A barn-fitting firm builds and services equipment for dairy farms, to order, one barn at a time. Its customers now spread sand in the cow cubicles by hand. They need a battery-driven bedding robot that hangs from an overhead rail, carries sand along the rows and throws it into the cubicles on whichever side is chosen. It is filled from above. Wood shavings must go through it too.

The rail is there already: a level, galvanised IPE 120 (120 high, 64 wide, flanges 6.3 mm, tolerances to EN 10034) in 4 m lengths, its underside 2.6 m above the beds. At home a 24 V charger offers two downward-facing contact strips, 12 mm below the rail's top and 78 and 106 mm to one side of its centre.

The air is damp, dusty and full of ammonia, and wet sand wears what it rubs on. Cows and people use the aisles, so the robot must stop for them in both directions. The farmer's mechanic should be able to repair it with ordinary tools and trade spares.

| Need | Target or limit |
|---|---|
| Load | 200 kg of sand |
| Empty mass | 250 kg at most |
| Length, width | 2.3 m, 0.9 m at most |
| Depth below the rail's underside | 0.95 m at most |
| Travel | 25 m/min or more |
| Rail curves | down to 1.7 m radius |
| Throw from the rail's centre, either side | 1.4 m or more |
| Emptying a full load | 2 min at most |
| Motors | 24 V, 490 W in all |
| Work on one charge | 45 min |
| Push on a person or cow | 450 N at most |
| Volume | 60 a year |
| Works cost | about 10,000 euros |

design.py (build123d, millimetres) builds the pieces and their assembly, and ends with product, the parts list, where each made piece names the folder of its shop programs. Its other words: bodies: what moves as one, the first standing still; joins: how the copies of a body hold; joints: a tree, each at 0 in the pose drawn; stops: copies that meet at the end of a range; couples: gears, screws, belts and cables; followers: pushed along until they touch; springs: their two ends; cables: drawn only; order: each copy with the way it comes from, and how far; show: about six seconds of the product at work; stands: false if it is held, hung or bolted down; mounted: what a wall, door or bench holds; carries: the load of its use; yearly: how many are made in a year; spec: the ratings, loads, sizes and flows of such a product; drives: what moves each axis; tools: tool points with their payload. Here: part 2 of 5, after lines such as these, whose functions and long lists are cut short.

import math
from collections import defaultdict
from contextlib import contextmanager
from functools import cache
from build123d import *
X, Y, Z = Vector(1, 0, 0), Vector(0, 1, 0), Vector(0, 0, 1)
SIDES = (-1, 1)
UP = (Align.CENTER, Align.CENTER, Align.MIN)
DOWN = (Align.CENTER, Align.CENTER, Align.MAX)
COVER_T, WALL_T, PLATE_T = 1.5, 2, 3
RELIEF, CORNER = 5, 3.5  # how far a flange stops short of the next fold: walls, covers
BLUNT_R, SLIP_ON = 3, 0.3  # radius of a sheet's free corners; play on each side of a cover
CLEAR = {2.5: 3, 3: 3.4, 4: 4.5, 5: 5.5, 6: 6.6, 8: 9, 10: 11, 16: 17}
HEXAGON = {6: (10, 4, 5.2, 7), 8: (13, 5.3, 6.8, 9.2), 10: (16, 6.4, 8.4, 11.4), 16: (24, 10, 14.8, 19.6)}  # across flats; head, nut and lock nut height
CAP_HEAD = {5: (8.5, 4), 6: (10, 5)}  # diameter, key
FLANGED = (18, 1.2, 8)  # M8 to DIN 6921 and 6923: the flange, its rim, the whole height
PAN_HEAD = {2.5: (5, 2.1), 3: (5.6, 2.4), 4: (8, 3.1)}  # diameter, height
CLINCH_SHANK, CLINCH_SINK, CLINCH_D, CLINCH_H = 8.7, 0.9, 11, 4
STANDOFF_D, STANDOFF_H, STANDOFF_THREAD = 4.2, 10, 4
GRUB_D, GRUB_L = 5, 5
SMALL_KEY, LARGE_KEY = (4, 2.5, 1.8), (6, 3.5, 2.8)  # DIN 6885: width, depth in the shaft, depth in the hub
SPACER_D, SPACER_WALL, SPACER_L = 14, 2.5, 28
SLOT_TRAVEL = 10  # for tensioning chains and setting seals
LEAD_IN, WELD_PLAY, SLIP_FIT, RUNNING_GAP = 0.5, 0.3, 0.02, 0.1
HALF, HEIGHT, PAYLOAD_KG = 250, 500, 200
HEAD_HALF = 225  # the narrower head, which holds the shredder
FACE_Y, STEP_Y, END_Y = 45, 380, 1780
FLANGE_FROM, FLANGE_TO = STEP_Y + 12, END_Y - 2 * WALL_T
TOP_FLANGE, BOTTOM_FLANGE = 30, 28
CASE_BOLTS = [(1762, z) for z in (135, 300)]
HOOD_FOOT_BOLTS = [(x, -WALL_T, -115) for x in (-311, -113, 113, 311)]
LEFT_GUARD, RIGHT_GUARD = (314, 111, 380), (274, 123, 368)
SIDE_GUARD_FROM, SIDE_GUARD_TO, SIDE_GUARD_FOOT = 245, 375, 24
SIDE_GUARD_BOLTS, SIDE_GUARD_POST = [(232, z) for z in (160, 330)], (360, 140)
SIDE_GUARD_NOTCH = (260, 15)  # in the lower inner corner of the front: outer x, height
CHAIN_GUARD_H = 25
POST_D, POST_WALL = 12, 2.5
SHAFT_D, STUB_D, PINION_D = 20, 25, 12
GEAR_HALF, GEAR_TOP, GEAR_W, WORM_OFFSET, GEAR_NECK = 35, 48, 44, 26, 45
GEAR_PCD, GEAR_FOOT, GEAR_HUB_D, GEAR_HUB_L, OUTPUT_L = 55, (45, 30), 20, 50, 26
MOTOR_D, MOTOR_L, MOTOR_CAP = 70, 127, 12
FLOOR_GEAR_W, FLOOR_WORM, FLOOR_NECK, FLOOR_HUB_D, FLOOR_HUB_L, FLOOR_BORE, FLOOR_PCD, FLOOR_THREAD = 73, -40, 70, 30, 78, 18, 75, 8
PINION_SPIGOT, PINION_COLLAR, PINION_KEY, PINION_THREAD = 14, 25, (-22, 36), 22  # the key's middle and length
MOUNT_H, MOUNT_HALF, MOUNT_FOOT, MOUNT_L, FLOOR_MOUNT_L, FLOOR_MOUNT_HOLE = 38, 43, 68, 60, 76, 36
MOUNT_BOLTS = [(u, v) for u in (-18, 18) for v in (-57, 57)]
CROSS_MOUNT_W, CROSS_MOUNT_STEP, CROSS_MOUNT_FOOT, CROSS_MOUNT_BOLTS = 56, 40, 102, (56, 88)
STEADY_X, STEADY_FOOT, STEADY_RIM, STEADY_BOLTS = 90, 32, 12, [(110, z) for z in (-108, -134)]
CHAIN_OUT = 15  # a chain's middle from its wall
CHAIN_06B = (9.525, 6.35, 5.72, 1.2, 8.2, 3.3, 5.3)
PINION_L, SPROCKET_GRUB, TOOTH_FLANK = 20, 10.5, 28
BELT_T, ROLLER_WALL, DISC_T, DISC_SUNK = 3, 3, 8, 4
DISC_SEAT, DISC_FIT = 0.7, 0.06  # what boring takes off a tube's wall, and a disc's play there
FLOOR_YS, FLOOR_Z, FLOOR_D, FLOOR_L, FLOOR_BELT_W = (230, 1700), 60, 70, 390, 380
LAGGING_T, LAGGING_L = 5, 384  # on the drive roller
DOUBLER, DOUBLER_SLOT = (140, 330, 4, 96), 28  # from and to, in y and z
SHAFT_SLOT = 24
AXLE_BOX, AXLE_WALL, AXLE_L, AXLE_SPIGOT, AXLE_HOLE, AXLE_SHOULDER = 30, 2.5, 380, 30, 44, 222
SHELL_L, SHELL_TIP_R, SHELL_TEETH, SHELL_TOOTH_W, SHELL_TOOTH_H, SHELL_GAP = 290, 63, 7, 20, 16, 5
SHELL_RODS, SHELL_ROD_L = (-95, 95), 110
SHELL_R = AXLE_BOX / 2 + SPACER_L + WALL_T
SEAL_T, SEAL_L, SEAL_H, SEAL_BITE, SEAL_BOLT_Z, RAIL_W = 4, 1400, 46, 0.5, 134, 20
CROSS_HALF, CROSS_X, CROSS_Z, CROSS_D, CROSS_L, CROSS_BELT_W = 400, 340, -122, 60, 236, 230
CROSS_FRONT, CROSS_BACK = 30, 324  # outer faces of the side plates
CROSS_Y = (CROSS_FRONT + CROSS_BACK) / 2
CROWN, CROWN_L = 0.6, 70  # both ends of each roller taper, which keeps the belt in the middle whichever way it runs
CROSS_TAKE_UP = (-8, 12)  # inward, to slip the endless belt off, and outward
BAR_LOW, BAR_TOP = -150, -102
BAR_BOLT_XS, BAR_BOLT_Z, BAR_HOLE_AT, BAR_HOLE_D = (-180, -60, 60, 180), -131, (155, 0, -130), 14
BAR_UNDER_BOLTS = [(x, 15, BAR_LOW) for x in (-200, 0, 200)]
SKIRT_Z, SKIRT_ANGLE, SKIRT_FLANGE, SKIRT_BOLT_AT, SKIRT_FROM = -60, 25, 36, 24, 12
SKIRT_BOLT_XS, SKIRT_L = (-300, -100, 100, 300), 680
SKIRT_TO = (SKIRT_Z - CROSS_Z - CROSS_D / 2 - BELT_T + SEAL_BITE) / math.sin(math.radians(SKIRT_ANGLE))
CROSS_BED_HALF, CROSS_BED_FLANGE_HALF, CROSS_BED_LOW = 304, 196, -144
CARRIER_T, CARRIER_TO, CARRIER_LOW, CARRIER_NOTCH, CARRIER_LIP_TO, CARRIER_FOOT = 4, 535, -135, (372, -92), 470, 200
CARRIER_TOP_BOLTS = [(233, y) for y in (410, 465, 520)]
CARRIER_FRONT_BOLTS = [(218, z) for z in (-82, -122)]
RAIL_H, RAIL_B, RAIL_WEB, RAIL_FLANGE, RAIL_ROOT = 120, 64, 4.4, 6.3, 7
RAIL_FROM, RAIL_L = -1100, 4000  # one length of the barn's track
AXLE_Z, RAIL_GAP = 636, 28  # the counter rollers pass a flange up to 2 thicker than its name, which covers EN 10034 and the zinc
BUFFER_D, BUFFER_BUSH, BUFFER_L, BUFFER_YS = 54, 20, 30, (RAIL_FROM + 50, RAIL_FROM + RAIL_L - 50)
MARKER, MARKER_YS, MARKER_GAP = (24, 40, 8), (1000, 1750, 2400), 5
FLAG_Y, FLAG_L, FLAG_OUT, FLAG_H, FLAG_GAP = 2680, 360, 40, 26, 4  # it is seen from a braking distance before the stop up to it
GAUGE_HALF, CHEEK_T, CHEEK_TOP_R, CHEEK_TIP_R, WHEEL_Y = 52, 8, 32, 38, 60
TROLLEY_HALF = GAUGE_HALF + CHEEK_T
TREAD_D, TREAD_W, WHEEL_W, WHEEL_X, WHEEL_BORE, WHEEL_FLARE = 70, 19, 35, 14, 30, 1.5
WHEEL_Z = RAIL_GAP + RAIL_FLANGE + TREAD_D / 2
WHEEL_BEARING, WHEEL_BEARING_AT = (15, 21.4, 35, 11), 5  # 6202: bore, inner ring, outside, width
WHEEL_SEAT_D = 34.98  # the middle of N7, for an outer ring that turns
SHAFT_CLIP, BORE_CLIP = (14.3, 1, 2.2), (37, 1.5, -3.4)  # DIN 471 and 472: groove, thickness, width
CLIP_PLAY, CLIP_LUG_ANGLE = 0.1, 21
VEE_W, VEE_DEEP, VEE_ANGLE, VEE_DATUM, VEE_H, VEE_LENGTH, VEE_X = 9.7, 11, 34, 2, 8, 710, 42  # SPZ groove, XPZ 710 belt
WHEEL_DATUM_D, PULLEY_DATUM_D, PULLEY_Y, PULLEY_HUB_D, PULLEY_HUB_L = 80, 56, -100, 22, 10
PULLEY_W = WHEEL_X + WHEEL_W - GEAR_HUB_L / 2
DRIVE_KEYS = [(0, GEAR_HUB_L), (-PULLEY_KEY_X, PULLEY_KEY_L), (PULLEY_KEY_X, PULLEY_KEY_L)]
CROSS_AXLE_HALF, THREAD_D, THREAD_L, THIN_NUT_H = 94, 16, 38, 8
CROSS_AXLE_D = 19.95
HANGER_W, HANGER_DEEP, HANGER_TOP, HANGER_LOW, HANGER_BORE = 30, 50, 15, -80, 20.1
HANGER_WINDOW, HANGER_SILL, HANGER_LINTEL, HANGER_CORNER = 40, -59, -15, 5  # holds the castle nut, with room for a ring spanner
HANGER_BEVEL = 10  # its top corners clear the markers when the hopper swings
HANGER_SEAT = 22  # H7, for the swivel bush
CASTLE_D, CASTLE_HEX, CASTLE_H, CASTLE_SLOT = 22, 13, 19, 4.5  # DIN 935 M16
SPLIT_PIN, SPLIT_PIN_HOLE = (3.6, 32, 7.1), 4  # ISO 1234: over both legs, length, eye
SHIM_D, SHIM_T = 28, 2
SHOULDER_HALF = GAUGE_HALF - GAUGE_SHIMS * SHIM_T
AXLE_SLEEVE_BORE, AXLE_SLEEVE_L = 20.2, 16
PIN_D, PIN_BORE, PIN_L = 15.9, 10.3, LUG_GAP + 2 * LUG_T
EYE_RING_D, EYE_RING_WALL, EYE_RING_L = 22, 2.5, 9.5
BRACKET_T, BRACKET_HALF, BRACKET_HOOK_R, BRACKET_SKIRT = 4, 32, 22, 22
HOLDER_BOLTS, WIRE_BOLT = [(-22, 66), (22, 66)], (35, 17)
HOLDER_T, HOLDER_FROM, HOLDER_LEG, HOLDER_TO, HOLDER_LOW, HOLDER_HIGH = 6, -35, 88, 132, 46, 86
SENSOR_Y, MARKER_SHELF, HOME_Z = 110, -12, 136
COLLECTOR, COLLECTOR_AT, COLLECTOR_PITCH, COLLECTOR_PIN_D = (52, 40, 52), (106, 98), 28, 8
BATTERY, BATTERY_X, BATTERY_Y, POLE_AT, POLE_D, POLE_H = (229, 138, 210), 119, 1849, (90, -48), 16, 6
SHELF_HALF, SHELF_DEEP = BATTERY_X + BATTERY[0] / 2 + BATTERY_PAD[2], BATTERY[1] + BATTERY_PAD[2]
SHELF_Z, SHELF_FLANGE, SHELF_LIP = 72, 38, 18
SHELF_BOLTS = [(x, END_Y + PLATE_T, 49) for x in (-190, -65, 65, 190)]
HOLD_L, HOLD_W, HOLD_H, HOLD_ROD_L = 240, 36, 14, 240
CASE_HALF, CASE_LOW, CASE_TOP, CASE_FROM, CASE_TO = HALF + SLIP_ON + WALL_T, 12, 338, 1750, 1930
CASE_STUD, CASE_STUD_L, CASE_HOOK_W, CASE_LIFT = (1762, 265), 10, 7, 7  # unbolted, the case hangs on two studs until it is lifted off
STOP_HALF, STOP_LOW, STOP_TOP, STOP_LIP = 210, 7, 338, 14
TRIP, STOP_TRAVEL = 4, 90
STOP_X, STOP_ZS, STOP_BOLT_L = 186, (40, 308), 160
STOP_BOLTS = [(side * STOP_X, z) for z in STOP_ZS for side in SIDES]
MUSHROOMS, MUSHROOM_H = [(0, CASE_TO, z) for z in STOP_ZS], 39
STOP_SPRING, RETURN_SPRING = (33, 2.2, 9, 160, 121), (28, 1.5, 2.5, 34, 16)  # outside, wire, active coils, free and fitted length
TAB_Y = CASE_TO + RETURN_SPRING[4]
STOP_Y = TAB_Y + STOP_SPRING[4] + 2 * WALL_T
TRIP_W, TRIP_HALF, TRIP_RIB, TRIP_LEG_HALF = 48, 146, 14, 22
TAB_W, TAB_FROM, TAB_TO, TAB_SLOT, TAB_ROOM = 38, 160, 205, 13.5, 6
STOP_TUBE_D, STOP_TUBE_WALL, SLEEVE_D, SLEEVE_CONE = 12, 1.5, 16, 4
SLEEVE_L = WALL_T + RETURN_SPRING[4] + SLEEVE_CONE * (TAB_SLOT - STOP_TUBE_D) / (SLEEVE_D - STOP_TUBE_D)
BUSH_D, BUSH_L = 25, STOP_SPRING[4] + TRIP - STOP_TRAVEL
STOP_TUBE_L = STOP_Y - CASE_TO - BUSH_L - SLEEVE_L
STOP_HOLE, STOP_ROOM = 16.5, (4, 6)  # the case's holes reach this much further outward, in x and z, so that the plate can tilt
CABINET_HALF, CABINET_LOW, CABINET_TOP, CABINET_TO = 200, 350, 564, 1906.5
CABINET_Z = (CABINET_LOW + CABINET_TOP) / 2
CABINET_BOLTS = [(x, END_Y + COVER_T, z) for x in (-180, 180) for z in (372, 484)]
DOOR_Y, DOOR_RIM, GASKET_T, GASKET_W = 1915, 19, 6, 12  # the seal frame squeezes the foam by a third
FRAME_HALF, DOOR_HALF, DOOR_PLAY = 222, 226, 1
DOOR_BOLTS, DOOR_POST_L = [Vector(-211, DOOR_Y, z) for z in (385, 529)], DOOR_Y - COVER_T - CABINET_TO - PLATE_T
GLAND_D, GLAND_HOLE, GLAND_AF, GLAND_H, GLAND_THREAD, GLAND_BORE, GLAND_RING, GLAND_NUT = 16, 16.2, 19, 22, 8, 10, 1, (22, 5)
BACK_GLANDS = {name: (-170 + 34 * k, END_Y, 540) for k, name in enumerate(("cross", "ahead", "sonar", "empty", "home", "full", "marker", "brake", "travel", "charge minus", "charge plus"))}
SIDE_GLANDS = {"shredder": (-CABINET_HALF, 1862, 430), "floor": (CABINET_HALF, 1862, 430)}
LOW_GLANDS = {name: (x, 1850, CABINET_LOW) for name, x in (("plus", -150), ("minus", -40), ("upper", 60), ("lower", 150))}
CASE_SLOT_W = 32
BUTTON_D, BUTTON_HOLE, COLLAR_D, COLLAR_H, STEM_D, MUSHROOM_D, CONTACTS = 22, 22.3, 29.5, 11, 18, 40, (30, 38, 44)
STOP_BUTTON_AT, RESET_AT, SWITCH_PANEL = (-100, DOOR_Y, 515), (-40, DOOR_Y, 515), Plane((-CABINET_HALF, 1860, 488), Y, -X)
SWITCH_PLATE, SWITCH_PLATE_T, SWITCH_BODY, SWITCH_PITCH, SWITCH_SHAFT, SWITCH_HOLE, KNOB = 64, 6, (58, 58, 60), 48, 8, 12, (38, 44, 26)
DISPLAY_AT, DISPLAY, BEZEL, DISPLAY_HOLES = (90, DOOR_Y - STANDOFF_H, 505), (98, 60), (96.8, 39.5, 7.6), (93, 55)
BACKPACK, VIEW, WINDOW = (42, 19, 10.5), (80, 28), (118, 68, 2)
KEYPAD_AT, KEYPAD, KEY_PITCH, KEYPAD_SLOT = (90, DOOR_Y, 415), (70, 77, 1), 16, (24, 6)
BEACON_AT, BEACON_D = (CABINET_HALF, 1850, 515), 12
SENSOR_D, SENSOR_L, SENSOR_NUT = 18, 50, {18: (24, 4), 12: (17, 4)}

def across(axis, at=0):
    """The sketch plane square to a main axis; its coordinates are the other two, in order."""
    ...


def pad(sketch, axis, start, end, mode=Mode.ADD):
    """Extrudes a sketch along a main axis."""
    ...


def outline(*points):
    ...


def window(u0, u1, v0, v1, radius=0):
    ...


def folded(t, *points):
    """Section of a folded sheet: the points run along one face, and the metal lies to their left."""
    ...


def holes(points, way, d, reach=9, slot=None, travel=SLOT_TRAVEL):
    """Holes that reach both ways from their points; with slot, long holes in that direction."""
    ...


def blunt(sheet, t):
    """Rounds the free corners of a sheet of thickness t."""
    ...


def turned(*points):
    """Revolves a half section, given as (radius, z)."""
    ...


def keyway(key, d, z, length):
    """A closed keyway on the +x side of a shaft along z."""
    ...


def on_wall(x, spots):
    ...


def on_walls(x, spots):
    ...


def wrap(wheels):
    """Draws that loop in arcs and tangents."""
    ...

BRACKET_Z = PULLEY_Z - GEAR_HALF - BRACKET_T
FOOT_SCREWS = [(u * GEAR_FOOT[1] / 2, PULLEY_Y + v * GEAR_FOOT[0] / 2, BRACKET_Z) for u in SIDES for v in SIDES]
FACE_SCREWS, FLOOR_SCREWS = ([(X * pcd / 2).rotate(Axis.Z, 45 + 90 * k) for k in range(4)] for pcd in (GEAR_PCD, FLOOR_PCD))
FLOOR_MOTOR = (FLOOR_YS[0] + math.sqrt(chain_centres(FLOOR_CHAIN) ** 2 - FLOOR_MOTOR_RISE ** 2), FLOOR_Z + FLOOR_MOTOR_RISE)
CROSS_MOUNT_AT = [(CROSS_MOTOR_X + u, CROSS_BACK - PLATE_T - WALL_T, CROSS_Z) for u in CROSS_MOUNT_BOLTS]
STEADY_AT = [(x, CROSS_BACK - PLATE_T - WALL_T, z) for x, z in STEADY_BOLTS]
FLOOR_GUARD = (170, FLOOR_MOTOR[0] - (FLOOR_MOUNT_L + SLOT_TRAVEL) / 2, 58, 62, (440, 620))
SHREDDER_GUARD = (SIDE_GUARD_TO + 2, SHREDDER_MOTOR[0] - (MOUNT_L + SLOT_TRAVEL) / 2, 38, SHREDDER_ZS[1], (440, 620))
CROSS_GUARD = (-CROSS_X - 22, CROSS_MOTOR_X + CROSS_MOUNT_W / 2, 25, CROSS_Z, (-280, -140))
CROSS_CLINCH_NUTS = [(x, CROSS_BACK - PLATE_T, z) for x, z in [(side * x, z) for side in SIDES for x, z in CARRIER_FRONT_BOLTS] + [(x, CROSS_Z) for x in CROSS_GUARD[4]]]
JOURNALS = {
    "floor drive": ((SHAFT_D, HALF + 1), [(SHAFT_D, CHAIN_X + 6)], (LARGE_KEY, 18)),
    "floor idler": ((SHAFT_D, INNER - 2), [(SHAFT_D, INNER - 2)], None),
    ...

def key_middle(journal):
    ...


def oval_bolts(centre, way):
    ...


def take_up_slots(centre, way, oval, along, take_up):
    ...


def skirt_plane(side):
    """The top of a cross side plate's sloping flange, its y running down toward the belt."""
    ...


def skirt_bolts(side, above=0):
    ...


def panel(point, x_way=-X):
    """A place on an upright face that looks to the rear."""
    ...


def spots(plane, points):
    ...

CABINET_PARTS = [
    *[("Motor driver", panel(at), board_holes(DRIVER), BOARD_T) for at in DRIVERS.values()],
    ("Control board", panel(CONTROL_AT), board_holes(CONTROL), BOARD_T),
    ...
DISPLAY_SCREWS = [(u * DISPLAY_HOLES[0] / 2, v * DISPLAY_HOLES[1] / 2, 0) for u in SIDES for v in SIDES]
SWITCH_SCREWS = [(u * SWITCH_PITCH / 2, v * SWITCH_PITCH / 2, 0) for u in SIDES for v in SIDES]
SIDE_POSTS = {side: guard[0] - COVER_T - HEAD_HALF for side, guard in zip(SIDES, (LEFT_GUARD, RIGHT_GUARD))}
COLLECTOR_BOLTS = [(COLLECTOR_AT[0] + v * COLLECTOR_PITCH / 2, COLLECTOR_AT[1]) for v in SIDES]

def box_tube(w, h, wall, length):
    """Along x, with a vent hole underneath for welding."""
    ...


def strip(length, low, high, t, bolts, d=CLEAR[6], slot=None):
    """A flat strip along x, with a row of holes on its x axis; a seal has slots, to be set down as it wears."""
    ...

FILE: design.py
def side_guard(side, out, low, top, rear_in):
    """A box over the shredder's bearings, open underneath, with a foot on the cheek and a post under its far corner."""
    with BuildPart() as guard:
        pad(folded(COVER_T, (HEAD_HALF + COVER_T, SIDE_GUARD_FROM - SIDE_GUARD_FOOT), (HEAD_HALF + COVER_T, SIDE_GUARD_FROM), (out, SIDE_GUARD_FROM), (out, SIDE_GUARD_TO), (rear_in, SIDE_GUARD_TO)), "z", low, top - CORNER)
        pad(folded(COVER_T, (out, top - 2 * RELIEF), (out, top), (HEAD_HALF + LEAD_IN, top)), "y", SIDE_GUARD_FROM + CORNER, SIDE_GUARD_TO - CORNER)
        pad(window(HEAD_HALF, SIDE_GUARD_NOTCH[0], low, low + SIDE_GUARD_NOTCH[1]), "y", SIDE_GUARD_FROM - SIDE_GUARD_FOOT, SIDE_GUARD_FROM + COVER_T, Mode.SUBTRACT)
        blunt(guard, COVER_T)
        holes([*on_wall(HEAD_HALF, SIDE_GUARD_BOLTS), (out, *SIDE_GUARD_POST)], X, CLEAR[6])
        if side < 0:
            mirror(about=Plane.YZ, mode=Mode.REPLACE)
    return guard.part


def make_left_guard():
    return side_guard(-1, *LEFT_GUARD, HALF + CHAIN_GUARD_H)


def make_right_guard():
    return side_guard(1, *RIGHT_GUARD, HALF - RELIEF)


def chain_guard(start, end, half, z, posts, gap=1, closed=True):
    """A shallow tray along x, its open side toward the wall at z = 0."""
    with BuildPart() as guard:
        pad(folded(COVER_T, (half, gap), (half, CHAIN_GUARD_H), (-half, CHAIN_GUARD_H), (-half, gap)), "x", start + CORNER, end)
        if closed:
            pad(folded(COVER_T, (start + 2 * RELIEF, CHAIN_GUARD_H), (start, CHAIN_GUARD_H), (start, gap)), "y", CORNER - half, half - CORNER)
        holes([(u, 0, CHAIN_GUARD_H) for u in posts], Z, CLEAR[6])
    return guard.part


def make_floor_chain_guard():
    """Shut beside the narrower head: its lower, upper and front flanges reach in to it. A tab closes its end under the motor mount."""
    start, end, half, z, _ = FLOOR_GUARD
    tab = end + CORNER
    with BuildPart() as guard:
        add(chain_guard(*FLOOR_GUARD))
        head = HEAD_HALF - HALF + 1
        for v in (-half, half - COVER_T):
            pad(window(start + CORNER, SIDE_GUARD_TO, head, 1), "y", v, v + COVER_T)
        pad(window(CORNER - half, half - CORNER, head, 1), "x", start, start + COVER_T)
        pad(folded(COVER_T, (tab, PLATE_T + 1), (tab, CHAIN_GUARD_H), (end - RELIEF, CHAIN_GUARD_H)), "y", CORNER - half, FLOOR_MOTOR[1] - z - MOUNT_HALF - 1)
    return guard.part


def make_shredder_chain_guard():
    return chain_guard(*SHREDDER_GUARD, closed=False)


def make_cross_chain_guard():
    """It runs on over the motor's pinion, with a slot for the hub, up to the mount that closes its end."""
    with BuildPart() as guard:
        add(chain_guard(*CROSS_GUARD, gap=CARRIER_T + 1))
        holes([(CROSS_GUARD[1], 0, CHAIN_GUARD_H)], Z, DOUBLER_SLOT, slot=X, travel=CROSS_MOUNT_W + SLOT_TRAVEL)
    return guard.part


def sleeve(d, wall, length):
    with BuildPart() as tube:
        Cylinder(d / 2, length, align=UP)
        Hole(d / 2 - wall)
    return tube.part


def make_guard_post():
    return sleeve(POST_D, POST_WALL, CHAIN_GUARD_H - COVER_T)


def make_left_guard_post():
    return sleeve(POST_D, POST_WALL, SIDE_POSTS[-1])


def make_right_guard_post():
    return sleeve(POST_D, POST_WALL, SIDE_POSTS[1])


def make_spacer():
    return sleeve(SPACER_D, SPACER_WALL, SPACER_L)


def motor_mount(length, hole, screws, d):
    """A hat section that the chain runs into along x, shut behind the pinion; its feet stand on z = 0."""
    flap, flap_half = length / 2 + 3 * PLATE_T, MOUNT_HALF - 3 * PLATE_T
    with BuildPart() as mount:
        pad(folded(PLATE_T, (MOUNT_FOOT, PLATE_T), (MOUNT_HALF, PLATE_T), (MOUNT_HALF, MOUNT_H), (-MOUNT_HALF, MOUNT_H), (-MOUNT_HALF, PLATE_T), (-MOUNT_FOOT, PLATE_T)), "x", -length / 2, length / 2)
        pad(folded(PLATE_T, (flap, PLATE_T), (flap, MOUNT_H), (0, MOUNT_H)), "y", -flap_half, flap_half)
        holes([Z * MOUNT_H], Z, hole)
        holes([p + Z * MOUNT_H for p in screws], Z, CLEAR[d])
        holes([(u, v, 0) for u, v in MOUNT_BOLTS], Z, CLEAR[6], slot=X)
        blunt(mount, PLATE_T)
    return mount.part


def make_motor_mount():
    return motor_mount(MOUNT_L, SHAFT_SLOT, FACE_SCREWS, 5)


def make_floor_motor_mount():
    return motor_mount(FLOOR_MOUNT_L, FLOOR_MOUNT_HOLE, FLOOR_SCREWS, 6)


# ---------------------------------------------------------------- rollers and shredder

def disc_seat(d):
    return d / 2 - ROLLER_WALL + DISC_SEAT


def roller_bore(d, length):
    """From one end of a tube to the shoulder that its disc lies on."""
    shoulder = length / 2 - DISC_SUNK - DISC_T
    return [(disc_seat(d) + LEAD_IN, length / 2), (disc_seat(d), length / 2 - LEAD_IN), (disc_seat(d), shoulder), (d / 2 - ROLLER_WALL, shoulder)]


def crown_profile():
    return [(CROSS_D / 2 - CROWN, CROSS_L / 2), (CROSS_D / 2, CROSS_L / 2 - CROWN_L)]


def roller_tube(d, length, outside):
    with BuildPart() as tube:
        turned((d / 2, 0), *outside[::-1], *roller_bore(d, length), (d / 2 - ROLLER_WALL, 0))
        mirror(about=Plane.XY)
    return tube.part


def make_floor_roller_tube():
    return roller_tube(FLOOR_D, FLOOR_L, [(FLOOR_D / 2, FLOOR_L / 2)])


def make_cross_roller_tube():
    return roller_tube(CROSS_D, CROSS_L, crown_profile())


def make_roller_lagging():
    return make_ring(FLOOR_D + RUNNING_GAP, FLOOR_D + 2 * LAGGING_T, LAGGING_L)


def disc_profile(d):
    r = disc_seat(d) - DISC_FIT / 2
    return [(r, 0), (r, -DISC_T)]


def roller_disc(d):
    with BuildPart() as disc:
        turned((SHAFT_D / 2, 0), *disc_profile(d), (SHAFT_D / 2, -DISC_T))
    return disc.part


def make_floor_roller_disc():
    return roller_disc(FLOOR_D)


def make_cross_roller_disc():
    return roller_disc(CROSS_D)


def journal_profile(name):
    (spigot_d, spigot_l), steps, _ = JOURNALS[name]
    points, start = [(spigot_d / 2 - LEAD_IN, -spigot_l), (spigot_d / 2, LEAD_IN - spigot_l), (spigot_d / 2, 0)], 0
    for d, end in steps:
        points += [(d / 2, start), (d / 2, end - LEAD_IN), (d / 2 - LEAD_IN, end)]
        start = end
    return list(dict.fromkeys(points))


def journal(name):
    _, steps, key = JOURNALS[name]
    profile = journal_profile(name)
    with BuildPart() as stub:
        turned((0, profile[0][1]), *profile, (0, profile[-1][1]))
        if key:
            keyway(key[0], steps[-1][0], key_middle(name), key[1])
    return stub.part


def make_floor_drive_shaft():
    return journal("floor drive")


def make_floor_idler_shaft():
    return journal("floor idler")


def make_cross_drive_shaft():
    return journal("cross drive")


def make_cross_idler_shaft():
    return journal("cross idler")


def pinion_shaft_profile():
    """From the spigot that the pinion is welded on to the end in the hollow output; z = 0 is the gear's face."""
    hub, collar = (FLOOR_HUB_L - FLOOR_GEAR_W) / 2, MOUNT_H - CHAIN_OUT + CHAIN_06B[-1] / 2 - PINION_L
    spigot, r, tip, end = (PINION_SPIGOT - DISC_FIT) / 2, (FLOOR_BORE - SLIP_FIT) / 2, collar + PINION_L, hub - FLOOR_HUB_L + LEAD_IN
    return [(spigot - LEAD_IN, tip), (spigot, tip - LEAD_IN), (spigot, collar), (PINION_COLLAR / 2, collar), (PINION_COLLAR / 2, hub), (r, hub), (r, end + LEAD_IN), (r - LEAD_IN, end)]


def make_pinion_shaft():
    profile = pinion_shaft_profile()
    end = profile[-1][1]
    with BuildPart() as shaft:
        turned((0, profile[0][1]), *profile, (0, end))
        keyway(LARGE_KEY, FLOOR_BORE, *PINION_KEY)
        holes([Z * end], Z, 8, reach=PINION_THREAD)
        holes([Z * end], Z, 6.8, reach=PINION_THREAD + RELIEF)
    return shaft.part


def make_shredder_drive_journal():
    return journal("shredder drive")


def make_shredder_journal():
    return journal("shredder")


def make_shredder_tube():
    with BuildPart() as tube:
        add(box_tube(AXLE_BOX, AXLE_BOX, AXLE_WALL, AXLE_L))
        holes([X * x for x in SHELL_RODS], Y, CLEAR[8], reach=AXLE_BOX)
    return tube.part


def make_half_shell():
    """Half of a hexagonal drum; one side runs on past its corner as a toothed blade."""
    half_side = SHELL_R * math.tan(math.radians(30))
    blade = Plane((Y * SHELL_R).rotate(Axis.X, 60), X, (-Y).rotate(Axis.X, 60))
    reach = math.sqrt(SHELL_TIP_R ** 2 - SHELL_R ** 2)
    tip, heel = blade.from_local_coords((0, reach)), Vector(0, SHELL_R, SHELL_GAP - half_side).rotate(Axis.X, -60)
    pitch = (SHELL_L - SHELL_TOOTH_W) / (SHELL_TEETH - 1)
    with BuildPart() as shell:
        pad(folded(WALL_T, (heel.Y, heel.Z), (SHELL_R, -half_side), (SHELL_R, half_side), (tip.Y, tip.Z)), "x", -SHELL_L / 2, SHELL_L / 2)
        with BuildSketch(blade):
            with Locations((0, reach)):
                with GridLocations(pitch, 0, SHELL_TEETH - 1, 1):
                    RectangleRounded(pitch - SHELL_TOOTH_W, 2 * SHELL_TOOTH_H, RELIEF)
        extrude(amount=WALL_T, mode=Mode.SUBTRACT)
        holes([(x, SHELL_R, 0) for x in SHELL_RODS], Y, CLEAR[8])
    return shell.part


# ---------------------------------------------------------------- cross conveyor

def cross_plate_holes(y):
    holes([(x, y, BAR_BOLT_Z) for x in BAR_BOLT_XS] + oval_bolts((-CROSS_X, y, CROSS_Z), X), Y, CLEAR[8])
    take_up_slots((CROSS_X, y, CROSS_Z), Y, X, X, CROSS_TAKE_UP)


def make_loose_side_piece():
    tip = skirt_plane(-1).from_local_coords((0, SKIRT_FLANGE))
    foot = BAR_LOW + WALL_T + PLATE_T
    with BuildPart() as plate:
        pad(folded(PLATE_T, (tip.Y, tip.Z), (CROSS_FRONT, SKIRT_Z), (CROSS_FRONT, foot), (RELIEF, foot)), "x", -CROSS_HALF, CROSS_HALF)
        blunt(plate, PLATE_T)
        cross_plate_holes(CROSS_FRONT)
        holes(skirt_bolts(-1), skirt_plane(-1).z_dir, CLINCH_SHANK)
        holes(BAR_UNDER_BOLTS, Z, CLINCH_SHANK)
    return plate.part

def make_cross_side_plate():
    tip = skirt_plane(1).from_local_coords((0, SKIRT_FLANGE))
    with BuildPart() as plate:
        pad(folded(PLATE_T, (CROSS_BACK, BAR_LOW), (CROSS_BACK, SKIRT_Z), (tip.Y, tip.Z)), "x", -CROSS_HALF, CROSS_HALF)
        blunt(plate, PLATE_T)
        cross_plate_holes(CROSS_BACK)
        holes(skirt_bolts(1), skirt_plane(1).z_dir, CLINCH_SHANK)
        holes([(-CROSS_X, CROSS_BACK, CROSS_Z)], Y, SHAFT_SLOT)
        holes(CROSS_MOUNT_AT, Y, CLEAR[6], slot=X)
        holes(STEADY_AT, Y, CLEAR[6])
        holes(CROSS_CLINCH_NUTS, Y, CLINCH_SHANK, reach=PLATE_T)
    return plate.part


def make_front_bar():
    with BuildPart() as bar:
        pad(folded(WALL_T, (CROSS_FRONT - LEAD_IN, BAR_TOP), (0, BAR_TOP), (0, BAR_LOW), (CROSS_FRONT - LEAD_IN, BAR_LOW)), "x", -CROSS_HALF, CROSS_HALF)
        blunt(bar, WALL_T)
        holes([(x, 0, BAR_BOLT_Z) for x in BAR_BOLT_XS], Y, CLEAR[8])
        holes([BAR_HOLE_AT], Y, BAR_HOLE_D)
        holes(HOOD_FOOT_BOLTS, Y, CLINCH_SHANK)
        holes(BAR_UNDER_BOLTS, Z, CLEAR[6])
    return bar.part


def make_cross_bed():
    top, front, back = CROSS_Z + CROSS_D / 2, CROSS_FRONT + PLATE_T, CROSS_BACK - PLATE_T
    with BuildPart() as bed:
        pad(folded(WALL_T, (back, CROSS_BED_LOW), (back, top), (front, top), (front, CROSS_BED_LOW)), "x", -CROSS_BED_FLANGE_HALF, CROSS_BED_FLANGE_HALF)
        pad(window(-CROSS_BED_HALF, CROSS_BED_HALF, CROSS_Y - CROSS_BELT_W / 2, CROSS_Y + CROSS_BELT_W / 2, RELIEF), "z", top - WALL_T, top)
        holes([(x, y, BAR_BOLT_Z) for x in BAR_BOLT_XS for y in (front, back)], Y, CLEAR[8])
        holes(CROSS_MOUNT_AT, Y, CLEAR[6], slot=X)
        holes(STEADY_AT, Y, CLEAR[6])
        holes(CROSS_CLINCH_NUTS[-1:], Y, CLINCH_D + 2)
    return bed.part


def make_edge_strip():
    return strip(SKIRT_L, SKIRT_FROM - SKIRT_BOLT_AT, SKIRT_TO - SKIRT_BOLT_AT, SEAL_T, SKIRT_BOLT_XS, slot=Y)


def make_edge_clamp_rail():
    return strip(SKIRT_L, -RAIL_W / 2, RAIL_W / 2, PLATE_T, SKIRT_BOLT_XS)


def carrier(side):
    """Hangs the cross conveyor from the hopper's bottom flange; the chain passes under its notch."""
    out, web_from, (notch_y, notch_z) = HALF + CARRIER_T, CROSS_BACK + 3 * CARRIER_T, CARRIER_NOTCH
    top, low = -3 * CARRIER_T, CARRIER_LOW + 3 * CARRIER_T
    with BuildPart() as plate:
        pad(outline((web_from, SKIRT_Z), (web_from, notch_z), (notch_y, notch_z), (notch_y, low), (CARRIER_LIP_TO + RELIEF, low), (CARRIER_LIP_TO + RELIEF, CARRIER_LOW), (CARRIER_TO, CARRIER_LOW), (CARRIER_TO, top), (FLANGE_FROM, top)), "x", HALF, out)
        pad(folded(CARRIER_T, (out, top), (out, 0), (HALF - BOTTOM_FLANGE, 0)), "y", FLANGE_FROM, CARRIER_TO)
        pad(folded(CARRIER_T, (HALF - BOTTOM_FLANGE, CARRIER_LOW), (out, CARRIER_LOW), (out, low)), "y", notch_y, CARRIER_LIP_TO)
        pad(folded(CARRIER_T, (CARRIER_FOOT, CROSS_BACK), (out, CROSS_BACK), (out, web_from)), "z", notch_z, SKIRT_Z)
        pad(window(CARRIER_FOOT, out - 3 * RELIEF, CARRIER_LOW, notch_z), "y", CROSS_BACK, CROSS_BACK + CARRIER_T)
        blunt(plate, CARRIER_T)
        holes([(x, y, 0) for x, y in CARRIER_TOP_BOLTS], Z, CLEAR[6])
        holes([(x, CROSS_BACK, z) for x, z in CARRIER_FRONT_BOLTS], Y, CLEAR[6])
        if side < 0:
            mirror(about=Plane.YZ, mode=Mode.REPLACE)
    return plate.part


def make_right_carrier():
    return carrier(1)


def make_left_carrier():
    return carrier(-1)


def make_cross_motor_mount():
    with BuildPart() as mount:
        pad(folded(PLATE_T, (CROSS_MOUNT_FOOT, PLATE_T), (CROSS_MOUNT_STEP, PLATE_T), (CROSS_MOUNT_STEP, MOUNT_H), (-CROSS_MOUNT_W / 2, MOUNT_H)), "y", -CROSS_MOUNT_W / 2, CROSS_MOUNT_W / 2)
        holes([Z * MOUNT_H], Z, SHAFT_SLOT)
        holes([p + Z * MOUNT_H for p in FACE_SCREWS], Z, CLEAR[5])
        holes([X * u for u in CROSS_MOUNT_BOLTS], Z, CLINCH_SHANK)
    return mount.part


def make_motor_steady():
    """A collar round the cross belt's motor: the motor slides in it to tension its chain, and leans on it when knocked."""
    y, z = CROSS_BACK + MOUNT_H + GEAR_W / 2, CROSS_Z - WORM_OFFSET
    out = y + MOTOR_D / 2 + STEADY_RIM
    with BuildPart() as steady:
        pad(folded(PLATE_T, (STEADY_X, out), (STEADY_X, CROSS_BACK), (STEADY_X + STEADY_FOOT, CROSS_BACK)), "z", z, CROSS_Z + CROSS_MOUNT_W / 2)
        pad(window(CROSS_BACK + STEADY_RIM, out, z - MOTOR_D / 2 + RELIEF, z), "x", STEADY_X, STEADY_X + PLATE_T)
        blunt(steady, PLATE_T)
        holes([(STEADY_X, y, z)], X, MOTOR_D + 1)
        holes(STEADY_AT, Y, CLINCH_SHANK)
    return steady.part


# ---------------------------------------------------------------- trolleys and rail

def make_trolley_plate():
    with BuildPart() as plate:
        with BuildSketch():
            with BuildLine():
                wrap([(Vector(0, 0), CHEEK_TIP_R), (Vector(WHEEL_Y, WHEEL_Z), CHEEK_TOP_R), (Vector(-WHEEL_Y, WHEEL_Z), CHEEK_TOP_R)])
            make_face()
        extrude(amount=CHEEK_T)
        Hole((THREAD_D + WELD_PLAY) / 2)
        with Locations((-WHEEL_Y, WHEEL_Z), (WHEEL_Y, WHEEL_Z)):
            Hole((WHEEL_BEARING[0] + WELD_PLAY) / 2)
        with Locations(*HOLDER_BOLTS):
            Hole(6 / 2)
        with Locations(WIRE_BOLT):
            Hole(CLEAR[10] / 2)
    return plate.part


def stub_axle_profile():
    r, tip, seat_end = WHEEL_BEARING[0] / 2, WHEEL_BEARING_AT - 3, WHEEL_BEARING_AT + WHEEL_BEARING[3]
    plate, end = GAUGE_HALF - WHEEL_X, TROLLEY_HALF - WHEEL_X - 1
    return [(r - LEAD_IN, tip), (r, tip + LEAD_IN), (r, seat_end), (SHAFT_D / 2, seat_end), (SHAFT_D / 2, plate), (r, plate), (r, end - LEAD_IN), (r - LEAD_IN, end)]


def clip_groove(clip, d):
    """The groove for a circlip that lies against the wheel bearing, in a diameter d."""
    revolve(Plane.XZ * window(clip[0] / 2, d / 2, WHEEL_BEARING_AT - clip[1] - CLIP_PLAY, WHEEL_BEARING_AT), Axis.Z, mode=Mode.SUBTRACT)


def make_stub_axle():
    profile = stub_axle_profile()
    with BuildPart() as stub:
        turned((0, profile[0][1]), *profile, (0, profile[-1][1]))
        clip_groove(SHAFT_CLIP, WHEEL_BEARING[0])
    return stub.part


def vee(top, z, deep):
    """The section of a V-groove or belt, from its top radius."""
    low = VEE_W / 2 - deep * math.tan(math.radians(VEE_ANGLE / 2))
    return [(top, z - VEE_W / 2), (top - deep, z - low), (top - deep, z + low), (top, z + VEE_W / 2)]


def wheel_profile():
    rim = WHEEL_DATUM_D / 2 + VEE_DATUM
    return [(TREAD_D / 2 - 1, 0), (TREAD_D / 2, 1), (TREAD_D / 2, TREAD_W), (rim, TREAD_W + WHEEL_FLARE), (rim, WHEEL_W - LEAD_IN), (rim - LEAD_IN, WHEEL_W)]


def wheel_bore():
    r, shoulder = WHEEL_SEAT_D / 2, WHEEL_BEARING_AT + WHEEL_BEARING[3]
    return [(r + LEAD_IN, 0), (r, LEAD_IN), (r, shoulder), (WHEEL_BORE / 2, shoulder), (WHEEL_BORE / 2, WHEEL_W)]


def make_wheel():
    """The flange that guides it on the rail is also its V-belt pulley."""
    with BuildPart() as wheel:
        turned(*wheel_profile(), *wheel_bore()[::-1])
        revolve(Plane.XZ * outline(*vee(WHEEL_DATUM_D / 2 + VEE_DATUM, VEE_X - WHEEL_X, VEE_DEEP)), Axis.Z, mode=Mode.SUBTRACT)
        clip_groove(BORE_CLIP, WHEEL_SEAT_D)
    return wheel.part


def pulley_profile():
    hub, rim = PULLEY_HUB_D / 2, PULLEY_DATUM_D / 2 + VEE_DATUM
    return [(hub - LEAD_IN, 0), (hub, LEAD_IN), (hub, PULLEY_HUB_L), (rim - LEAD_IN, PULLEY_HUB_L), (rim, PULLEY_HUB_L + LEAD_IN), (rim, PULLEY_W - LEAD_IN), (rim - LEAD_IN, PULLEY_W)]


def make_pulley():
    r = PINION_D / 2
    with BuildPart() as pulley:
        turned(*pulley_profile(), (r, PULLEY_W), (r, LEAD_IN), (r + LEAD_IN, 0))
        revolve(Plane.XZ * outline(*vee(PULLEY_DATUM_D / 2 + VEE_DATUM, VEE_X - GEAR_HUB_L / 2, VEE_DEEP)), Axis.Z, mode=Mode.SUBTRACT)
        pad(window(0, r + SMALL_KEY[2], -SMALL_KEY[0] / 2, SMALL_KEY[0] / 2), "z", 0, PULLEY_W, Mode.SUBTRACT)
        holes([(-PULLEY_HUB_D / 2, 0, PULLEY_HUB_L / 2)], X, GRUB_D)
    return pulley.part


def make_drive_shaft():
    with BuildPart() as shaft:
        Cylinder((PINION_D - SLIP_FIT) / 2, GEAR_HUB_L + 2 * PULLEY_W)
        chamfer(shaft.edges().filter_by(GeomType.CIRCLE), LEAD_IN)
        for z, length in DRIVE_KEYS:
            keyway(SMALL_KEY, PINION_D, z, length)
    return shaft.part


def cross_axle_profile():
    """From the middle to one end; the nuts clamp each plate and its shims against a shoulder."""
    r = CROSS_AXLE_D / 2
    return [(r, 0), (r, SHOULDER_HALF - LEAD_IN), (r - LEAD_IN, SHOULDER_HALF), (THREAD_D / 2, SHOULDER_HALF), (THREAD_D / 2, CROSS_AXLE_HALF - 1.5), (THREAD_D / 2 - 1.5, CROSS_AXLE_HALF)]


def make_cross_axle():
    with BuildPart() as axle:
        turned((0, 0), *cross_axle_profile(), (0, CROSS_AXLE_HALF))
        mirror(about=Plane.XY)
    return axle.part


def make_hanger():
    """A closed stirrup on the cross axle; the swivel bush sits in its sill."""
    with BuildPart() as hanger:
        pad(window(-HANGER_W / 2, HANGER_W / 2, -HANGER_DEEP / 2, HANGER_DEEP / 2), "z", HANGER_LOW, HANGER_TOP)
        chamfer(hanger.edges().filter_by(Axis.X).group_by(Axis.Z)[-1], HANGER_BEVEL)
        pad(window(-HANGER_WINDOW / 2, HANGER_WINDOW / 2, HANGER_SILL, HANGER_LINTEL, HANGER_CORNER), "x", -HANGER_W / 2, HANGER_W / 2, Mode.SUBTRACT)
        holes([(0, 0, 0)], X, HANGER_BORE, reach=HANGER_W)
        holes([Z * HANGER_LOW], Z, HANGER_SEAT, reach=HANGER_SILL - HANGER_LOW)
        chamfer(hanger.edges(Select.LAST).filter_by(GeomType.CIRCLE), LEAD_IN)
    return hanger.part


def make_axle_sleeve():
    return make_ring(AXLE_SLEEVE_BORE, SHIM_D, AXLE_SLEEVE_L)


def eye_pin_profile():
    r = PIN_D / 2
    return [(r - LEAD_IN, 0), (r, LEAD_IN), (r, PIN_L)]


def make_eye_pin():
    """Hollow: it carries the hopper on the eyebolt, and the bolt through it keeps it there."""
    with BuildPart() as pin:
        turned((PIN_BORE / 2, 0), *eye_pin_profile(), (PIN_BORE / 2, PIN_L))
    return pin.part


def make_eye_ring():
    return sleeve(EYE_RING_D, EYE_RING_WALL, EYE_RING_L)


def make_motor_bracket():
    out, skirt = TROLLEY_HALF + BRACKET_T, BRACKET_Z + BRACKET_SKIRT
    with BuildPart() as bracket:
        pad(folded(BRACKET_T, (-out, 2 * BRACKET_HOOK_R), (-out, BRACKET_Z), (out, BRACKET_Z), (out, 2 * BRACKET_HOOK_R)), "y", PULLEY_Y - 2 * BRACKET_HALF, 2 * BRACKET_HOOK_R)
        with BuildSketch(Plane.YZ):
            with BuildLine():
                wrap([(Vector(PULLEY_Y, skirt + BRACKET_HALF / 2), BRACKET_HALF), (Vector(0, 0), BRACKET_HOOK_R)])
            make_face()
            add(window(PULLEY_Y - BRACKET_HALF, PULLEY_Y + BRACKET_HALF, BRACKET_Z - BRACKET_T, skirt + BRACKET_HALF / 2))
            with Locations((0, -BRACKET_HOOK_R)):  # the hook drops over the cross axle
                SlotCenterToCenter(2 * BRACKET_HOOK_R, CLEAR[16], rotation=90, mode=Mode.SUBTRACT)
        extrude(amount=2 * out, both=True, mode=Mode.INTERSECT)
        holes(FOOT_SCREWS, Z, CLEAR[5])
    return bracket.part


def make_marker_holder():
    out, mast_from, mast_top = TROLLEY_HALF + HOLDER_T, COLLECTOR_AT[0] - COLLECTOR[0] / 2, COLLECTOR_AT[1] + COLLECTOR[1] / 2
    with BuildPart() as holder:
        pad(outline((HOLDER_FROM, HOLDER_LOW), (HOLDER_TO, HOLDER_LOW), (HOLDER_TO, mast_top), (mast_from, mast_top), (mast_from, HOLDER_HIGH), (HOLDER_FROM, HOLDER_HIGH)), "x", TROLLEY_HALF, out)
        pad(folded(HOLDER_T, (HOLDER_LEG - SENSOR_Y, MARKER_SHELF), (out, MARKER_SHELF), (out, HOLDER_LOW)), "y", HOLDER_LEG, HOLDER_TO)
        blunt(holder, HOLDER_T)
        holes(on_wall(out, HOLDER_BOLTS), X, CLEAR[6])
        holes(on_wall(out, COLLECTOR_BOLTS), X, 6)
        holes([(0, SENSOR_Y, MARKER_SHELF)], Z, SENSOR_D + LEAD_IN)
    return holder.part


def make_home_holder():
    top = HOME_Z + SENSOR_D
    with BuildPart() as holder:
        pad(outline((HOLDER_FROM, HOLDER_LOW), (HOLDER_TO, HOLDER_LOW), (HOLDER_TO, top), (HOLDER_LEG, top), (HOLDER_LEG, HOLDER_HIGH), (HOLDER_FROM, HOLDER_HIGH)), "x", -TROLLEY_HALF - HOLDER_T, -TROLLEY_HALF)
        fillet(holder.edges().filter_by(Axis.X), RELIEF)
        holes(on_wall(-TROLLEY_HALF, HOLDER_BOLTS), X, CLEAR[6])
        holes([(-TROLLEY_HALF, SENSOR_Y, HOME_Z)], X, SENSOR_D + LEAD_IN)
    return holder.part


def make_rail_stop():
    return make_ring(CLEAR[10], BUFFER_BUSH, BUFFER_L)


def make_rail_buffer():
    return make_ring(BUFFER_BUSH + RUNNING_GAP, BUFFER_D, BUFFER_L)


def make_marker():
    with BuildPart() as marker:
        Box(*MARKER, align=DOWN)
        fillet(marker.edges().filter_by(Axis.Z), PLATE_T)
    return marker.part


def make_home_flag():
    with BuildPart() as flag:
        pad(folded(PLATE_T, (0, PLATE_T), (-FLAG_OUT, PLATE_T), (-FLAG_OUT, -FLAG_H)), "y", -FLAG_L / 2, FLAG_L / 2)
    return flag.part


# ---------------------------------------------------------------- battery case, stop plate and cabinet

def tray(t, half, low, top, base_y, side_y, end_y):
    """An upright sheet with its outer face at base_y, its sides folded to side_y and its top and bottom to end_y."""
    way, corner = 1 if side_y > base_y else -1, 2 * t + LEAD_IN
    pad(folded(t, *[(-half, side_y), (-half, base_y), (half, base_y), (half, side_y)][::way]), "z", low + corner, top - corner)
    pad(folded(t, *[(end_y, top), (base_y, top), (base_y, low), (end_y, low)][::way]), "x", corner - half, half - corner)
    root, seam = base_y + way * corner, t + WELD_PLAY / 2
    for side, z in zip(SIDES, (low, top - t)):  # beyond the corner reliefs the flanges run on until they meet
        x = side * (half - t / 2) - t / 2
        pad(window(root, side_y, low + seam, top - seam), "x", x, x + t)
        pad(window(seam - half, half - seam, root, end_y), "z", z, z + t)


def make_battery_shelf():
    out, lip = END_Y + SHELF_DEEP, SHELF_Z + SHELF_LIP
    with BuildPart() as shelf:
        pad(folded(PLATE_T, (out, lip), (out, SHELF_Z), (END_Y, SHELF_Z), (END_Y, SHELF_Z - SHELF_FLANGE)), "x", 2 * RELIEF - SHELF_HALF, SHELF_HALF - 2 * RELIEF)
        pad(folded(PLATE_T, (SHELF_HALF, lip), (SHELF_HALF, SHELF_Z), (-SHELF_HALF, SHELF_Z), (-SHELF_HALF, lip)), "y", END_Y + 3 * RELIEF, out - 2 * RELIEF)
        holes(SHELF_BOLTS, Y, CLEAR[6])
        holes([(0, BATTERY_Y, SHELF_Z)], Z, CLEAR[8])
    return shelf.part


def make_battery_clamp():
    with BuildPart() as clamp:
        pad(folded(WALL_T, (-HOLD_W / 2, HOLD_H), (-HOLD_W / 2, 0), (HOLD_W / 2, 0), (HOLD_W / 2, HOLD_H)), "x", -HOLD_L / 2, HOLD_L / 2)
        Hole(CLEAR[8] / 2)
    return clamp.part


def make_battery_case():
    hook = CASE_STUD[1] - (CASE_HOOK_W - 6) / 2
    with BuildPart() as case:
        tray(WALL_T, CASE_HALF, CASE_LOW, CASE_TOP, CASE_TO, CASE_FROM, END_Y + LEAD_IN)
        holes(on_walls(HALF, CASE_BOLTS), X, CLEAR[6])
        holes(on_walls(HALF, [(CASE_STUD[0], hook - CASE_LIFT / 2)]), X, CASE_HOOK_W, slot=Z, travel=CASE_LIFT)
        holes(on_walls(HALF, [(CASE_FROM, hook - CASE_LIFT)]), X, CASE_HOOK_W, slot=Y, travel=2 * (CASE_STUD[0] - CASE_FROM))
        with BuildSketch(across("y", CASE_TO)):
            with Locations((0, sum(STOP_ZS) / 2)):
                with GridLocations(2 * STOP_X + STOP_ROOM[0], STOP_ZS[1] - STOP_ZS[0] + STOP_ROOM[1], 2, 2):
                    RectangleRounded(STOP_HOLE + STOP_ROOM[0], STOP_HOLE + STOP_ROOM[1], SLEEVE_D / 2)
        extrude(amount=WALL_T, mode=Mode.SUBTRACT)
        holes(MUSHROOMS, Y, BUTTON_HOLE)
        with BuildSketch(across("z", CASE_TOP)):  # the cabinet's glands pass here, and the batteries breathe
            with Locations(*[(x, END_Y) for x, _, _ in LOW_GLANDS.values()]):
                SlotCenterToCenter(2 * (LOW_GLANDS["plus"][1] - END_Y), CASE_SLOT_W, rotation=90)
        extrude(amount=-WALL_T, mode=Mode.SUBTRACT)
    return case.part


def make_stop_plate():
    """Its lower lip runs on as an apron, which slides under the battery case."""
    apron = STOP_HALF - WALL_T - WELD_PLAY / 2
    with BuildPart() as plate:
        tray(WALL_T, STOP_HALF, STOP_LOW, STOP_TOP, STOP_Y, STOP_Y - STOP_LIP, STOP_Y - STOP_LIP)
        pad(window(-apron, apron, CASE_TO - RELIEF, STOP_Y - STOP_LIP), "z", STOP_LOW, STOP_LOW + WALL_T)
        holes([(x, STOP_Y, z) for x, z in STOP_BOLTS], Y, CLEAR[8])
    return plate.part


def coil(d, wire, coils, free, fitted):
    return sleeve(d, wire, fitted)


def make_stop_spring():
    return coil(*STOP_SPRING)


def make_return_spring():
    return coil(*RETURN_SPRING)


def make_trip_bar():
    """A channel over a mushroom button, pressed in by either end. Its legs land on the case, at y = 0, before the button bottoms."""
    top, tab, half = MUSHROOM_H + WALL_T, TAB_Y - CASE_TO + WALL_T, TRIP_W / 2
    with BuildPart() as bar:
        for reach, edge in ((TRIP_HALF, top - TRIP_RIB), (TRIP_LEG_HALF, TRIP)):
            pad(folded(WALL_T, (edge, -half), (top, -half), (top, half), (edge, half)), "x", -reach, reach)
        pad(folded(WALL_T, (TAB_TO, tab), (TAB_FROM, tab), (TAB_FROM, top), (-TAB_FROM, top), (-TAB_FROM, tab), (-TAB_TO, tab)), "z", -TAB_W / 2, TAB_W / 2)
        holes([(side * (STOP_X + TAB_ROOM / 2), tab, 0) for side in SIDES], Y, TAB_SLOT, slot=X, travel=TAB_ROOM)
    return bar.part


def stop_sleeve_profile():
    return [(STOP_TUBE_D / 2, SLEEVE_L), (SLEEVE_D / 2, SLEEVE_L - SLEEVE_CONE), (SLEEVE_D / 2, 0)]


def make_stop_sleeve():
    """Tapped M8, it clamps tube and bush to the plate. Its cone carries the trip bar, and leads it back into the case."""
    with BuildPart() as guide:
        turned((8 / 2, SLEEVE_L), *stop_sleeve_profile(), (8 / 2, 0))
    return guide.part


def make_stop_tube():
    return sleeve(STOP_TUBE_D, STOP_TUBE_WALL, STOP_TUBE_L)


def make_stop_bush():
    """Centres the spring, and lands on the trip bar before the coils close."""
    return make_ring(CLEAR[8], BUSH_D, BUSH_L)


def make_cabinet():
    with BuildPart() as cabinet:
        tray(COVER_T, CABINET_HALF, CABINET_LOW, CABINET_TOP, END_Y, CABINET_TO, CABINET_TO)
        holes(CABINET_BOLTS, Y, CLEAR[6])
        holes([p - Y * STANDOFF_H for _, plane, fixings, _ in CABINET_PARTS for p in spots(plane, fixings)], Y, STANDOFF_D)
        for glands, way in ((BACK_GLANDS, Y), (SIDE_GLANDS, X), (LOW_GLANDS, Z)):
            holes(glands.values(), way, GLAND_HOLE)
        holes([BEACON_AT], X, BEACON_D + LEAD_IN)
        holes([SWITCH_PANEL.origin], X, SWITCH_HOLE)
        holes(spots(SWITCH_PANEL, SWITCH_SCREWS), X, CLEAR[4])
    return cabinet.part


def make_cabinet_door():
    rim = COVER_T + DOOR_PLAY
    with BuildPart() as door:
        tray(COVER_T, DOOR_HALF, CABINET_LOW - rim, CABINET_TOP + rim, DOOR_Y, DOOR_Y - DOOR_RIM, DOOR_Y - DOOR_RIM)
        holes(DOOR_BOLTS, Y, CLEAR[6])
        holes([STOP_BUTTON_AT, RESET_AT], Y, BUTTON_HOLE)
        holes([p + Y * STANDOFF_H for p in spots(panel(DISPLAY_AT), DISPLAY_SCREWS)], Y, STANDOFF_D)
        with BuildSketch(across("y", DOOR_Y)):
            with Locations(DISPLAY_AT[::2]):
                Rectangle(*VIEW)
            with Locations(KEYPAD_AT[::2]):
                SlotOverall(*KEYPAD_SLOT)
        extrude(amount=COVER_T, mode=Mode.SUBTRACT)
    return door.part


def make_display_window():
    with BuildPart() as pane:
        Box(*WINDOW, align=UP)
        fillet(pane.edges().filter_by(Axis.Z), RELIEF)
    return pane.part


def mouth_frame(t, half, inset):
    w, h = 2 * CABINET_HALF, CABINET_TOP - CABINET_LOW
    with BuildPart() as frame:
        with BuildSketch():
            RectangleRounded(2 * (half - inset), h - 2 * inset, COVER_T)
            RectangleRounded(w - 2 * GASKET_W, h - 2 * GASKET_W, BLUNT_R, mode=Mode.SUBTRACT)
        extrude(amount=t)
    return frame.part


def make_seal_frame():
    """Welded on the cabinet's mouth from inside. It stands out at both sides, for the hinges and for the door's bolts."""
    with BuildPart() as frame:
        add(mouth_frame(PLATE_T, FRAME_HALF, 0))
        holes([(p.X, p.Z - CABINET_Z) for p in DOOR_BOLTS], Z, CLINCH_SHANK)
    return frame.part


def make_door_post():
    """The bolts draw the door down on these, which sets the gasket's squeeze."""
    return sleeve(POST_D, POST_WALL, DOOR_POST_L)


def make_door_gasket():
    return mouth_frame(GASKET_T, CABINET_HALF, COVER_T)

# ---------------------------------------------------------------- bought parts

def make_rail():
    with BuildPart() as rail:
        with BuildSketch(across("y", RAIL_FROM)):
            Rectangle(RAIL_B, RAIL_H, align=(Align.CENTER, Align.MIN))
            for side in SIDES:
                add(window(side * RAIL_WEB / 2, side * RAIL_B, RAIL_FLANGE, RAIL_H - RAIL_FLANGE, RAIL_ROOT), mode=Mode.SUBTRACT)
        extrude(amount=-RAIL_L)
        holes([(0, y, WHEEL_Z - RAIL_GAP) for y in BUFFER_YS], X, CLEAR[10])
    return rail.part


def hexagon(flats, low, high):
    """A hexagon about z with its corners chamfered."""
    with BuildPart() as blank:
        with Locations((0, 0, low)):
            Cylinder(0.58 * flats, high - low, align=UP)
        chamfer(blank.edges().filter_by(GeomType.CIRCLE).sort_by(Axis.Z)[-1], 0.06 * flats)
        with BuildSketch(across("z", low)):
            RegularPolygon(flats / 2, 6, major_radius=False)
        extrude(amount=high - low, mode=Mode.INTERSECT)
    return blank.part


def socket(flats, top, deep):
    with BuildSketch() as recess:
        RegularPolygon(flats / 2, 6, major_radius=False)
    pad(recess.sketch, "z", top - deep, top, Mode.SUBTRACT)


def make_bolt(d, length):
    with BuildPart() as bolt:
        add(hexagon(HEXAGON[d][0], 0, HEXAGON[d][1]))
        Cylinder(d / 2, length, align=DOWN)
    return bolt.part


def make_nut(d, flats, height):
    with BuildPart() as nut:
        add(hexagon(flats, 0, height))
        Hole(d / 2)
    return nut.part


def make_lock_nut(d):
    flats, _, height, whole = HEXAGON[d]
    with BuildPart() as nut:
        add(hexagon(flats, 0, height))
        with Locations((0, 0, height)):
            Cone(0.47 * flats, 0.4 * flats, whole - height, align=UP)
        Hole(d / 2)
    return nut.part


def make_castle_nut():
    with BuildPart() as nut:
        add(hexagon(HEXAGON[16][0], 0, CASTLE_HEX))
        Cylinder(CASTLE_D / 2, CASTLE_H, align=UP)
        Hole(THREAD_D / 2)
        with BuildSketch(across("z", CASTLE_HEX)):
            with PolarLocations(CASTLE_D / 2, 6):
                Rectangle(CASTLE_D / 2, CASTLE_SLOT)
        extrude(amount=CASTLE_H - CASTLE_HEX, mode=Mode.SUBTRACT)
    return nut.part


def make_split_pin():
    """As fitted, along x through the castle nut: the eye on one side, the legs bent apart on the other."""
    d, length, eye = SPLIT_PIN
    with BuildSketch(Plane.YZ) as wire:
        Circle(d / 2)
        split(bisect_by=Plane.YZ.offset(RUNNING_GAP / 2))
    with BuildPart() as pin:
        with BuildLine() as leg:
            shank = Line((-CASTLE_D / 2 - d / 4, 0), (CASTLE_D / 2, 0))
            JernArc(shank @ 1, X, (length - CASTLE_D) / math.radians(90), 90)
        sweep(Pos(shank @ 0) * wire.sketch, leg.wire())
        mirror(about=Plane.XZ)
        centre = X * (-(CASTLE_D + eye) / 2)
        revolve(Pos(centre + Y * ((eye - d) / 2)) * wire.sketch, Axis(centre, Z))
    return pin.part


def flanged_hexagon():
    d, rim, height = FLANGED
    with BuildPart() as head:
        add(hexagon(HEXAGON[8][0], 0, height))
        turned((0, 0), (d / 2, 0), (d / 2, rim), (0, height / 2))
    return head.part


def make_flange_bolt(length):
    with BuildPart() as bolt:
        add(flanged_hexagon())
        Cylinder(8 / 2, length, align=DOWN)
    return bolt.part


def make_flange_nut():
    with BuildPart() as nut:
        add(flanged_hexagon())
        Hole(8 / 2)
    return nut.part


def make_cap_screw(d, length):
    head, key = CAP_HEAD[d]
    with BuildPart() as screw:
        Cylinder(head / 2, d, align=UP)
        Cylinder(d / 2, length, align=DOWN)
        socket(key, d, d / 2)
    return screw.part


def make_pan_screw(d, length):
    head, height = PAN_HEAD[d]
    with BuildPart() as screw:
        Cylinder(head / 2, height, align=UP)
        chamfer(screw.edges().sort_by(Axis.Z)[-1], height / 3)
        Cylinder(d / 2, length, align=DOWN)
        with Locations(Pos(0, 0, height), Pos(0, 0, height) * Rot(0, 0, 90)):
            Box(d, d / 4, height, mode=Mode.SUBTRACT)
    return screw.part


def make_set_screw():
    with BuildPart() as screw:
        Cylinder(GRUB_D / 2, GRUB_L, align=DOWN)
        chamfer(screw.edges().sort_by(Axis.Z)[0], LEAD_IN)
        socket(GRUB_D / 2, 0, 2)
    return screw.part


def make_rod(length):
    with BuildPart() as rod:
        Cylinder(8 / 2, length, align=DOWN)
    return rod.part


def make_clinch_nut():
    with BuildPart() as nut:
        Cylinder(CLINCH_D / 2, CLINCH_H, align=UP)
        Cylinder(CLINCH_SHANK / 2, CLINCH_SINK, align=DOWN)
        Hole(6 / 2)
    return nut.part


def make_clinch_stud():
    with BuildPart() as pin:
        Cylinder(6 / 2, CASE_STUD_L, align=UP)
        chamfer(pin.edges().sort_by(Axis.Z)[-1], LEAD_IN)
    return pin.part


def make_blind_standoff():
    with BuildPart() as standoff:
        Cylinder(STANDOFF_D / 2, STANDOFF_H, align=UP)
        holes([Z * STANDOFF_H], Z, 3, reach=STANDOFF_THREAD)
    return standoff.part


def make_ring(bore, d, height):
    return sleeve(d, (d - bore) / 2, height)


def make_key(key, length):
    with BuildPart() as bar:
        with BuildSketch():
            SlotOverall(length, key[0])
        extrude(amount=key[0])
    return bar.part


def make_circlip(groove, t, width):
    """As it sits in its groove; a negative width lies inward, in a bore."""
    r = groove / 2
    with BuildPart() as clip:
        with BuildSketch():
            Circle(max(r, r + width))
            Circle(min(r, r + width), mode=Mode.SUBTRACT)
            with PolarLocations(r + 0.9 * width, 2, -CLIP_LUG_ANGLE, 4 * CLIP_LUG_ANGLE):
                Circle(0.7 * abs(width))
                Circle(0.35 * abs(width), mode=Mode.SUBTRACT)
            Rectangle(groove, 1.5 * abs(width), align=(Align.MIN, Align.CENTER), mode=Mode.SUBTRACT)
        extrude(amount=t)
    return clip.part


def make_inner_ring(bearing):
    return make_ring(bearing[0], bearing[1], bearing[3])


def make_outer_ring(bearing):
    return make_ring(bearing[1] + RUNNING_GAP, bearing[2], bearing[3])
